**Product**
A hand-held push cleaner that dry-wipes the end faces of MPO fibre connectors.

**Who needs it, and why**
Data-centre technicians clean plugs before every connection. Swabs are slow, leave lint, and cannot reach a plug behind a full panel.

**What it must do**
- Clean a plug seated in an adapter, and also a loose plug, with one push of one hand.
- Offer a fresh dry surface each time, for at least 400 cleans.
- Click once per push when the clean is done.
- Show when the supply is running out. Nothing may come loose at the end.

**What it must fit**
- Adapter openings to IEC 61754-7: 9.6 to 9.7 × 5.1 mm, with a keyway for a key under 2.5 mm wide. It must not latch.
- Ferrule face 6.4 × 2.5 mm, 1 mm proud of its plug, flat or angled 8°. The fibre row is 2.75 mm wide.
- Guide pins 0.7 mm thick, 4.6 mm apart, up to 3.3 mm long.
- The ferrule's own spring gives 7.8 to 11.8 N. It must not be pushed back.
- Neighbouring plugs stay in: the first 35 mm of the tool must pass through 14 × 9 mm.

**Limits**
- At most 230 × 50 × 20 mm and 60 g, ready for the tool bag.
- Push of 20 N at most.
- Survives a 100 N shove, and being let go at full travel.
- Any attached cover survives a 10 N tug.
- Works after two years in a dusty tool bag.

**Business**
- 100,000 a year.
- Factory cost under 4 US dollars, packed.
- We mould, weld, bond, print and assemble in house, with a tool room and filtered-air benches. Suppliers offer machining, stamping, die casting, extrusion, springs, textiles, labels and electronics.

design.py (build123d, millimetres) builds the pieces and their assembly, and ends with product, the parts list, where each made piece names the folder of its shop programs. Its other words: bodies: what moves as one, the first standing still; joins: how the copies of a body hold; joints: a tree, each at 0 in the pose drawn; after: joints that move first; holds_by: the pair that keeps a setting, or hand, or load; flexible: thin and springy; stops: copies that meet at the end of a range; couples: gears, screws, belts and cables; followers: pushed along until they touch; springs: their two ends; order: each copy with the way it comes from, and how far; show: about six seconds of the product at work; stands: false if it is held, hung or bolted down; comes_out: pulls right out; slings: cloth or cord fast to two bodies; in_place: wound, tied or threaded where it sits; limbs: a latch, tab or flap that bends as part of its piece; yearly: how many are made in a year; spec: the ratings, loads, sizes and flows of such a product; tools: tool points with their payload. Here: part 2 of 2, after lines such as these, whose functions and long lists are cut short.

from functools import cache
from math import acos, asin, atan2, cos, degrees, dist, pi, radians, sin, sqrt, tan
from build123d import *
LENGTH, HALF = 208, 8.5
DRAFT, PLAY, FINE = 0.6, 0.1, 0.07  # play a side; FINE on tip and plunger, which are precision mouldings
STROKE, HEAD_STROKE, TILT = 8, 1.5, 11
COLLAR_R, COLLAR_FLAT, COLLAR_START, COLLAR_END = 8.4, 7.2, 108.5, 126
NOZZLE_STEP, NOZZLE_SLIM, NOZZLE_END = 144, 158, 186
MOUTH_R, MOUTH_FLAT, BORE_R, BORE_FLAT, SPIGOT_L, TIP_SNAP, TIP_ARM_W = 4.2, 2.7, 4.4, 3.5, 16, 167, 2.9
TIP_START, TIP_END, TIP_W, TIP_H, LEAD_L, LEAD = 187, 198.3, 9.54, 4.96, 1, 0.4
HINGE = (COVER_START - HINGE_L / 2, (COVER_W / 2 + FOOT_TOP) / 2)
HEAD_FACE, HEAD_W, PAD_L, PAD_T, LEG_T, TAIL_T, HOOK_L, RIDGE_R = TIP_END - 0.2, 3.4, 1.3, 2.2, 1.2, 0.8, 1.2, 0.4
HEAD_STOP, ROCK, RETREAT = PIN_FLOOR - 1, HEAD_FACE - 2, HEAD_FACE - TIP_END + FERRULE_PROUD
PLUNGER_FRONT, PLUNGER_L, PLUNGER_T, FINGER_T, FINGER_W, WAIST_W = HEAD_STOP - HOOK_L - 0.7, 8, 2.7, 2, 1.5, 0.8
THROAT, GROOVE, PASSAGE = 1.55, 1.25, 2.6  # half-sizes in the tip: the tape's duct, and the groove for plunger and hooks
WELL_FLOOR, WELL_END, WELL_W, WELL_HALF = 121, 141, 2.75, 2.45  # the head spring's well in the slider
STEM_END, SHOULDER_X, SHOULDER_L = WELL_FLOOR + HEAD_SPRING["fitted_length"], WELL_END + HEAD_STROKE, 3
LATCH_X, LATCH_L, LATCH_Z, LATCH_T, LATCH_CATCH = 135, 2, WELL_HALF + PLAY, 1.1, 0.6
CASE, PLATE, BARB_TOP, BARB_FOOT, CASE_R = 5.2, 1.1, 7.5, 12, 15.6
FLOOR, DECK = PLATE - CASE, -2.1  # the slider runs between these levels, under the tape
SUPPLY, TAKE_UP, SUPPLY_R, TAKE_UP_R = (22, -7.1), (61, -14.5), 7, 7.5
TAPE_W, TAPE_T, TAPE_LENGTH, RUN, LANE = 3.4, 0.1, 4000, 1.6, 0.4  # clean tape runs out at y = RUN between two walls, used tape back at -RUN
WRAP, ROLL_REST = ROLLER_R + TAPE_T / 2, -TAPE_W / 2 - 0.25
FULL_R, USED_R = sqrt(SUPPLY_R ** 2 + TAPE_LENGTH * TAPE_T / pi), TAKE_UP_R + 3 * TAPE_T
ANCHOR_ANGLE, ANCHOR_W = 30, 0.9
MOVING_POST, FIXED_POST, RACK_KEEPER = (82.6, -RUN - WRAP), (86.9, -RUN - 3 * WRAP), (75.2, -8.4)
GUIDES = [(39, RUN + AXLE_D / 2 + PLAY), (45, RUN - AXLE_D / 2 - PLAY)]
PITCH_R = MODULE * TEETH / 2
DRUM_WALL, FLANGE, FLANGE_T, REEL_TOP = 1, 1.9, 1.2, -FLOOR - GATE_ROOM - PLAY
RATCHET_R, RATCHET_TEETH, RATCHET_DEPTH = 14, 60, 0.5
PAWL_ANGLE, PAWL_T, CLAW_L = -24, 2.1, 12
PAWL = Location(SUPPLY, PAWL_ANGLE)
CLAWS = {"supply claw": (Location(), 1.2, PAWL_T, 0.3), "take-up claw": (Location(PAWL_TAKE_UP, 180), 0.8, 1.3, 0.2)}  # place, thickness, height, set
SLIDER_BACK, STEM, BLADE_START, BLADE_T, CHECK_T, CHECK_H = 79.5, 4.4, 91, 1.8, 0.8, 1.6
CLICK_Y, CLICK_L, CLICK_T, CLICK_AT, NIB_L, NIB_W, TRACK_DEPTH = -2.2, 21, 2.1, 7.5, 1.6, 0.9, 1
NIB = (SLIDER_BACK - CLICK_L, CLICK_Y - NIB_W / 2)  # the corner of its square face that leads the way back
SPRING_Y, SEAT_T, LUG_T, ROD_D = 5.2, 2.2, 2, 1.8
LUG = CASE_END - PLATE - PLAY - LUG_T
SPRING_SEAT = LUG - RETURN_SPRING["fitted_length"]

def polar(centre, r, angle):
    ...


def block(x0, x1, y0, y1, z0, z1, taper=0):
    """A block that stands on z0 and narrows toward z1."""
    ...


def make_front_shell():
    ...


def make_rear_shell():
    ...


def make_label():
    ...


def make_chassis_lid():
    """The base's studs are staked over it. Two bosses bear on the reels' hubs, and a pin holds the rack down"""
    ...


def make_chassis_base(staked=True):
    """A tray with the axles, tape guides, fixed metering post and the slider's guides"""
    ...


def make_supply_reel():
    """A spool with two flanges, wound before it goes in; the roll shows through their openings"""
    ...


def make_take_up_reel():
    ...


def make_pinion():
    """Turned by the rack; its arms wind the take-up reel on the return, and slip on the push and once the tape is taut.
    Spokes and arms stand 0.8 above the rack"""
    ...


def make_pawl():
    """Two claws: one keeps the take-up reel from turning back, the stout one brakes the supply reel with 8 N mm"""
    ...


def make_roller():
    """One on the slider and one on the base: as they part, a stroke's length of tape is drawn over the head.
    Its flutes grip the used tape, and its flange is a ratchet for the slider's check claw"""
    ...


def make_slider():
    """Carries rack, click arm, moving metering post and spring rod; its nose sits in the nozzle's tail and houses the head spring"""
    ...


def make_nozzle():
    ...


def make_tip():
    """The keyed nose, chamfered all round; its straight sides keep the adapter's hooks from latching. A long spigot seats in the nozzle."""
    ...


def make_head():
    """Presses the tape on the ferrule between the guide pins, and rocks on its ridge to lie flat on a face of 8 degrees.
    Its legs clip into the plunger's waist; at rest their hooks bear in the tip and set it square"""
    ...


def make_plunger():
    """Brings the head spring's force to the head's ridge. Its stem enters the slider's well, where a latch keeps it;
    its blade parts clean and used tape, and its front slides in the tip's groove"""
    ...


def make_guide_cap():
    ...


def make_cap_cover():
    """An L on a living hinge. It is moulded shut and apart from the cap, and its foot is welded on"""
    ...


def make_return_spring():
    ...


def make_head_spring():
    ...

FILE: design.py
def make_tape():
    """A full roll, the run round the head and the two rollers, the first turns on the take-up drum, and a bead at each end"""
    span = dist(FIXED_POST, TAKE_UP)
    away = degrees(atan2(FIXED_POST[1] - TAKE_UP[1], FIXED_POST[0] - TAKE_UP[0]) + asin((USED_R - TAPE_T - WRAP) / span))
    run = [(WELL_FLOOR - 1, WELL_HALF + TAPE_T), (WELL_END, WELL_HALF + TAPE_T), (NOZZLE_END - SPIGOT_L, THROAT + PLAY),
           (PLUNGER_FRONT, PLUNGER_T / 2 + TAPE_T), (HEAD_FACE + TAPE_T / 2, PAD_T / 2 + TAPE_T / 2)]
    with BuildPart() as part:
        with BuildSketch():
            with BuildLine():
                FilletPolyline(polar(SUPPLY, FULL_R - TAPE_T, 70), (GUIDES[0][0] - 0.3, RUN), (LUG + LUG_T, RUN), *run,
                               *[(x, -y) for x, y in run[::-1]], (BLADE_START, -RUN), (MOVING_POST[0], -RUN), radius=0.3)
                CenterArc(MOVING_POST, WRAP, 90, 180)
                Line(polar(MOVING_POST, WRAP, -90), polar(FIXED_POST, WRAP, 90))
                CenterArc(FIXED_POST, WRAP, 90, away - 180)
                Line(polar(FIXED_POST, WRAP, away - 90), polar(TAKE_UP, USED_R - TAPE_T, away - 90))
            trace(line_width=TAPE_T)
            for centre, core, r in ((SUPPLY, SUPPLY_R, FULL_R), (TAKE_UP, TAKE_UP_R, USED_R)):
                with Locations(centre):
                    Circle(r)
                    Circle(core, mode=Mode.SUBTRACT)
        extrude(amount=TAPE_W / 2, both=True)
        for centre, core in ((SUPPLY, SUPPLY_R), (TAKE_UP, TAKE_UP_R)):
            for thick, z0, z1 in ((TAPE_T, 0, FLANGE + FLANGE_T), (2 * ANCHOR_W, FLANGE + FLANGE_T, REEL_TOP)):
                add(Location(centre, ANCHOR_ANGLE) * block(core + 2 * PLAY, core + 2 * PLAY + thick, -TAPE_W / 2, TAPE_W / 2, z0, z1))
    return part.part


if __name__ == "__main__":
    mid = Location((0, 0, HALF))
    roller = make_roller()
    assembly = Compound(children=[
        mid * make_front_shell(),  # Front shell-1
        mid * make_rear_shell(),  # Rear shell-1
        mid * make_label(),  # Label-1
        mid * make_chassis_base(),  # Chassis base-1
        mid * make_chassis_lid(),  # Chassis lid-1
        Location((*SUPPLY, HALF)) * make_supply_reel(),  # Supply reel-1
        Location((*TAKE_UP, HALF)) * make_take_up_reel(),  # Take-up reel-1
        Location((*TAKE_UP, HALF)) * make_pinion(),  # Pinion-1
        mid * PAWL * make_pawl(),  # Pawl-1
        Location((*MOVING_POST, HALF)) * roller,  # Roller-1
        Location((*FIXED_POST, HALF)) * roller,  # Roller-2
        mid * make_slider(),  # Slider-1
        Location((SPRING_SEAT, SPRING_Y, HALF), (0, 90, 0)) * make_return_spring(),  # Return spring-1
        mid * make_nozzle(),  # Nozzle-1
        mid * make_tip(),  # Tip-1
        mid * make_head(),  # Head-1
        mid * make_plunger(),  # Plunger-1
        Location((WELL_FLOOR, 0, HALF), (0, 90, 0)) * make_head_spring(),  # Head spring-1
        mid * make_tape(),  # Cleaning tape-1
        mid * make_guide_cap(),  # Guide cap-1
        mid * make_cap_cover(),  # Cap cover-1
    ])


def made(name, material, finish, **more):
    return {name: {"folder": name.lower().replace(" ", "_").replace("-", "_"), "material": material, "finish": finish, **more}}


def spindle(name, on, at, **more):
    return {"name": name, "type": "hinge", "on": on, "moves": name, "at": [*at, HALF], "axis": [0, 0, 1], **more}


def limb(name, of, corners, root, swing, axis=(0, 0, 1)):
    return {"name": name, "of": of, "box": [list(map(f, *corners)) for f in (min, max)], "at": Vector(root) + (0, 0, HALF), "axis": axis, "range": swing}


def claw(name):
    place, thick, high, _ = CLAWS[name]
    corners = [(place * Location(at)).position for at in ((RATCHET_R - 1, -1, 0), (RATCHET_R + 2, CLAW_L - 0.2, CASE))]
    return limb(name, "Pawl-1", corners, (PAWL * place * Location((RATCHET_R + 0.3 + thick / 2, CLAW_L, FLANGE + high / 2))).position, [0, 4.5])


BLUE, POM = "#0f6fe8 plastic", "acetal (POM)"
PINION_TURN, ROLLER_TURN = degrees(STROKE / PITCH_R), degrees(STROKE / WRAP)
UP, AHEAD, BEHIND = [0, 0, 1], [1, 0, 0], [-1, 0, 0]
SIDES = (("upper", 1), ("lower", -1))
product = {
    "name": "MPO connector push cleaner",
    "yearly": 100000,
    "pieces": {
        **made("Front shell", "ABS", BLUE), **made("Rear shell", "ABS", BLUE),
        **made("Chassis base", "PC", "clear", set=True), **made("Chassis lid", "PC", "clear"),
        **made("Supply reel", "ABS", "grey plastic"), **made("Take-up reel", "ABS", "grey plastic"),
        **made("Pinion", POM, "white plastic", flexible=True), **made("Pawl", POM, "white plastic", flexible=True),  # only their arms and claws spring
        **made("Roller", POM, "white plastic"), **made("Slider", POM, "white plastic"),
        **made("Nozzle", "ABS", "black plastic"), **made("Tip", POM, "black plastic"),
        **made("Head", POM, "black plastic"), **made("Plunger", POM, "black plastic"),
        **made("Guide cap", "PP", "clear", flexible=True), **made("Cap cover", "PP", "clear"),  # the cap's slit wall springs
        **made("Return spring", "spring steel", "steel"), **made("Head spring", "stainless spring steel 301", "steel"),
        "Cleaning tape": {"bought": "woven polyester cleaning tape 3.4 x 0.1, 4.5 m", "material": "fabric", "finish": "white fabric", "grams": 1, "flexible": True},
        "Label": {"bought": "round self-adhesive polyester label 35.6", "material": "PET", "finish": BLUE, "grams": 0.1},
    },
    "bodies": {
        "body": ["Front shell-1"],
        "nozzle": ["Slider-1", "Nozzle-1", "Tip-1"],
        "plunger": ["Plunger-1"],
        "head": ["Head-1"],
        "pinion": ["Pinion-1"],
        "take-up": ["Take-up reel-1"],
        "supply": ["Supply reel-1"],
        "moving roller": ["Roller-1"],
        "fixed roller": ["Roller-2"],
        "cap": ["Guide cap-1", "Cap cover-1"],
    },
    "joins": [
        ["Chassis base-1", "Chassis lid-1", "stake"],
        ["Front shell-1", "Chassis base-1", "snap"], ["Front shell-1", "Chassis lid-1", "snap"],
        ["Rear shell-1", "Chassis base-1", "snap"], ["Rear shell-1", "Chassis lid-1", "snap"],
        ["Nozzle-1", "Slider-1", "snap"], ["Tip-1", "Nozzle-1", "snap"],
        ["Cap cover-1", "Guide cap-1", "weld"],
        ["Label-1", "Front shell-1", "glue"],
    ],
    "joints": [
        {"name": "push", "type": "slide", "on": "body", "moves": "nozzle", "at": [COLLAR_END, 0, HALF], "axis": BEHIND, "range": [0, STROKE]},
        {"name": "head", "type": "slide", "on": "nozzle", "moves": "plunger", "at": [PLUNGER_FRONT, 0, HALF], "axis": BEHIND, "range": [0, HEAD_STROKE]},
        {"name": "tilt", "type": "hinge", "on": "plunger", "moves": "head", "at": [ROCK, 0, HALF], "axis": UP, "range": [-TILT, TILT],
         "after": {"head": RETREAT}, "holds_by": "load"},  # the ferrule tilts it; the head spring keeps its ridge in the plunger's seat
        spindle("pinion", "body", TAKE_UP),
        spindle("take-up", "pinion", TAKE_UP, holds_by=["Pinion-1", "Take-up reel-1"]),  # it turns on the pinion's axle, and its claw bars the way back
        spindle("supply", "body", SUPPLY, holds_by=["Pawl-1", "Supply reel-1"]),  # it turns clockwise only
        spindle("moving roller", "nozzle", MOVING_POST),
        spindle("fixed roller", "body", FIXED_POST),
        {"name": "cap", "type": "slide", "on": "nozzle", "moves": "cap", "at": [TIP_START, 0, HALF], "axis": AHEAD, "range": [0, 25], "comes_out": True, "holds_by": ["Guide cap-1", "Tip-1"]},
    ],
    "stops": [
        {"joint": "push", "at": 0, "between": ["Slider-1", "Chassis base-1"]},
        {"joint": "push", "at": STROKE, "between": ["Nozzle-1", "Chassis base-1"]},
        {"joint": "head", "at": 0, "between": ["upper leg", "Tip-1"]},
        {"joint": "head", "at": HEAD_STROKE, "between": ["Plunger-1", "Slider-1"]},
        *[{"joint": "tilt", "at": at, "between": ["upper leg", "Tip-1"]} for at in (-TILT, TILT)],
    ],
    "couples": [{"follows": "pinion", "drive": "push", "ratio": degrees(1 / PITCH_R), "between": ["Pinion-1", "Slider-1"]}],
    "limbs": [
        *map(claw, CLAWS),
        limb("click", "Slider-1", [(NIB[0] - NIB_L - 1, CLICK_Y - 1.5, -HALF), (SLIDER_BACK - 0.5, CLICK_Y + 1.5, DECK + 0.2)], (SLIDER_BACK, CLICK_Y, (FLOOR + DECK) / 2), [0, 5]),
        limb("check claw", "Slider-1", [(MOVING_POST[0] - 1, -2, FLANGE - PLAY / 2), (BLADE_START - 0.2, 0.1, CASE)], (BLADE_START, -PLAY - CHECK_T / 2, FLANGE + CHECK_H / 2), [-4, 0]),
        limb("latch", "Plunger-1", [(STEM_END - 1, -1, WELL_HALF - 1), (SHOULDER_X - 0.2, 1, CASE)], (SHOULDER_X, 0, LATCH_Z + LATCH_T / 2), [0, 5], (0, 1, 0)),
        *[limb(f"{name} leg", "Head-1", [(PLUNGER_FRONT, -2, 0), (ROCK - 0.6, 2, side * 3)], (ROCK - RIDGE_R, 0, side * 1.3), [0, 4], (0, side, 0)) for name, side in SIDES],
        limb("cover", "Cap cover-1", [(HINGE[0], -HALF, -HALF), (LENGTH + 1, HALF, HALF)], HINGE, [0, 180]),
    ],
    "followers": [
        {"joint": "supply claw", "between": ["supply claw", "Supply reel-1"], "toward": -1},
        {"joint": "take-up claw", "between": ["take-up claw", "Take-up reel-1"], "toward": -1},
        {"joint": "check claw", "between": ["check claw", "Roller-1"], "toward": 1},
        {"joint": "click", "between": ["click", "Chassis base-1"], "toward": -1},
    ],
    "slings": [["Cleaning tape-1", "body", "nozzle"]],  # its beads hold in the two reels, which stay in the body; its loop goes with the head
    "springs": [
        {"copy": "Return spring-1", "from": ["body", [SPRING_SEAT, SPRING_Y, HALF]], "to": ["nozzle", [LUG, SPRING_Y, HALF]]},
        {"copy": "Head spring-1", "from": ["nozzle", [WELL_FLOOR, 0, HALF]], "to": ["plunger", [STEM_END, 0, HALF]]},
    ],

    "order": [
        {"put": ["Chassis base-1"]},
        {"group": "head", "steps": [{"put": ["Plunger-1"]}, {"put": ["Head-1"], "from": AHEAD, "travel": 10}]},
        {"group": "slider", "steps": [
            {"put": ["Slider-1"]}, {"put": ["Head spring-1"], "from": AHEAD, "travel": 25}, {"put": ["@head"], "from": AHEAD, "travel": 12},
            {"put": ["Return spring-1"], "from": BEHIND, "travel": 35}]},
        {"put": ["@slider"], "from": UP, "travel": 15},
        {"put": ["Roller-1", "Roller-2"], "from": UP, "travel": 15},
        {"group": "reels", "steps": [  # wound and anchored on the bench; the free loop is laid round head and rollers as they go in
            {"put": ["Supply reel-1"]}, {"put": ["Cleaning tape-1"], "in_place": "wound"}, {"put": ["Take-up reel-1"], "from": UP, "travel": 10},
            {"put": ["Pinion-1"], "from": [0, 0, -1], "travel": 10}]},
        {"put": ["@reels"], "from": UP, "travel": 15},
        {"put": ["Pawl-1"], "from": UP, "travel": 15},
        {"put": ["Chassis lid-1"], "from": UP, "travel": 15},
        {"put": ["Front shell-1"], "from": AHEAD, "travel": 185},
        {"put": ["Nozzle-1"], "from": AHEAD, "travel": 105},
        {"put": ["Tip-1"], "from": AHEAD, "travel": 40},
        {"put": ["Rear shell-1"], "from": BEHIND, "travel": 65},
        {"put": ["Label-1"], "from": UP, "travel": 10},
        {"group": "cap", "steps": [{"put": ["Guide cap-1"]}, {"put": ["Cap cover-1"], "from": [0, 1, 0], "travel": 15}]},
        {"put": ["@cap"], "from": AHEAD, "travel": 20},
    ],
    "show": [
        {"move": {"cover": 180}, "seconds": 0.7},
        {"move": {"cover": 0}, "seconds": 0.5},
        {"move": {"cap": 25}, "seconds": 0.7},
        {"move": {"head": RETREAT}, "seconds": 0.2},
        {"move": {"tilt": 8}, "seconds": 0.2},
        {"move": {"push": STROKE, "take-up": -PINION_TURN, "moving roller": ROLLER_TURN}, "seconds": 1.8},
        {"move": {"push": 0, "take-up": -degrees(STROKE / USED_R), "supply": -degrees(STROKE / FULL_R), "fixed roller": -ROLLER_TURN}, "seconds": 1.8},
        {"move": {"tilt": 0}, "seconds": 0.2},
        {"move": {"head": 0, "cap": 0}, "seconds": 0.8},
    ],
    "stands": False,
    "spec": {
        "size": [LENGTH, None, 2 * HALF], "grams": 45, "watts": 0,
        "mates": [["Tip-1", "MPO plug"], ["Guide cap-1", "MPO adapter"]],  # only a plug's nose and an adapter's opening, with no sleeve, ferrule or hooks
        "swap": {"pull": BEHIND, "grip": "Front shell-1", "tools": False},
        "work": [{"drive": "push", "by": "hand", "out": "pinion", "travel": round(PINION_TURN), "newtons": 21}],  # the clutch's slip of 8 N mm, and the tape's pull of 3 N taken at the pitch circle
        "loads": [{"joint": "push", "newtons": 100}, {"joint": "cover", "newtons": 10}],
    },
}
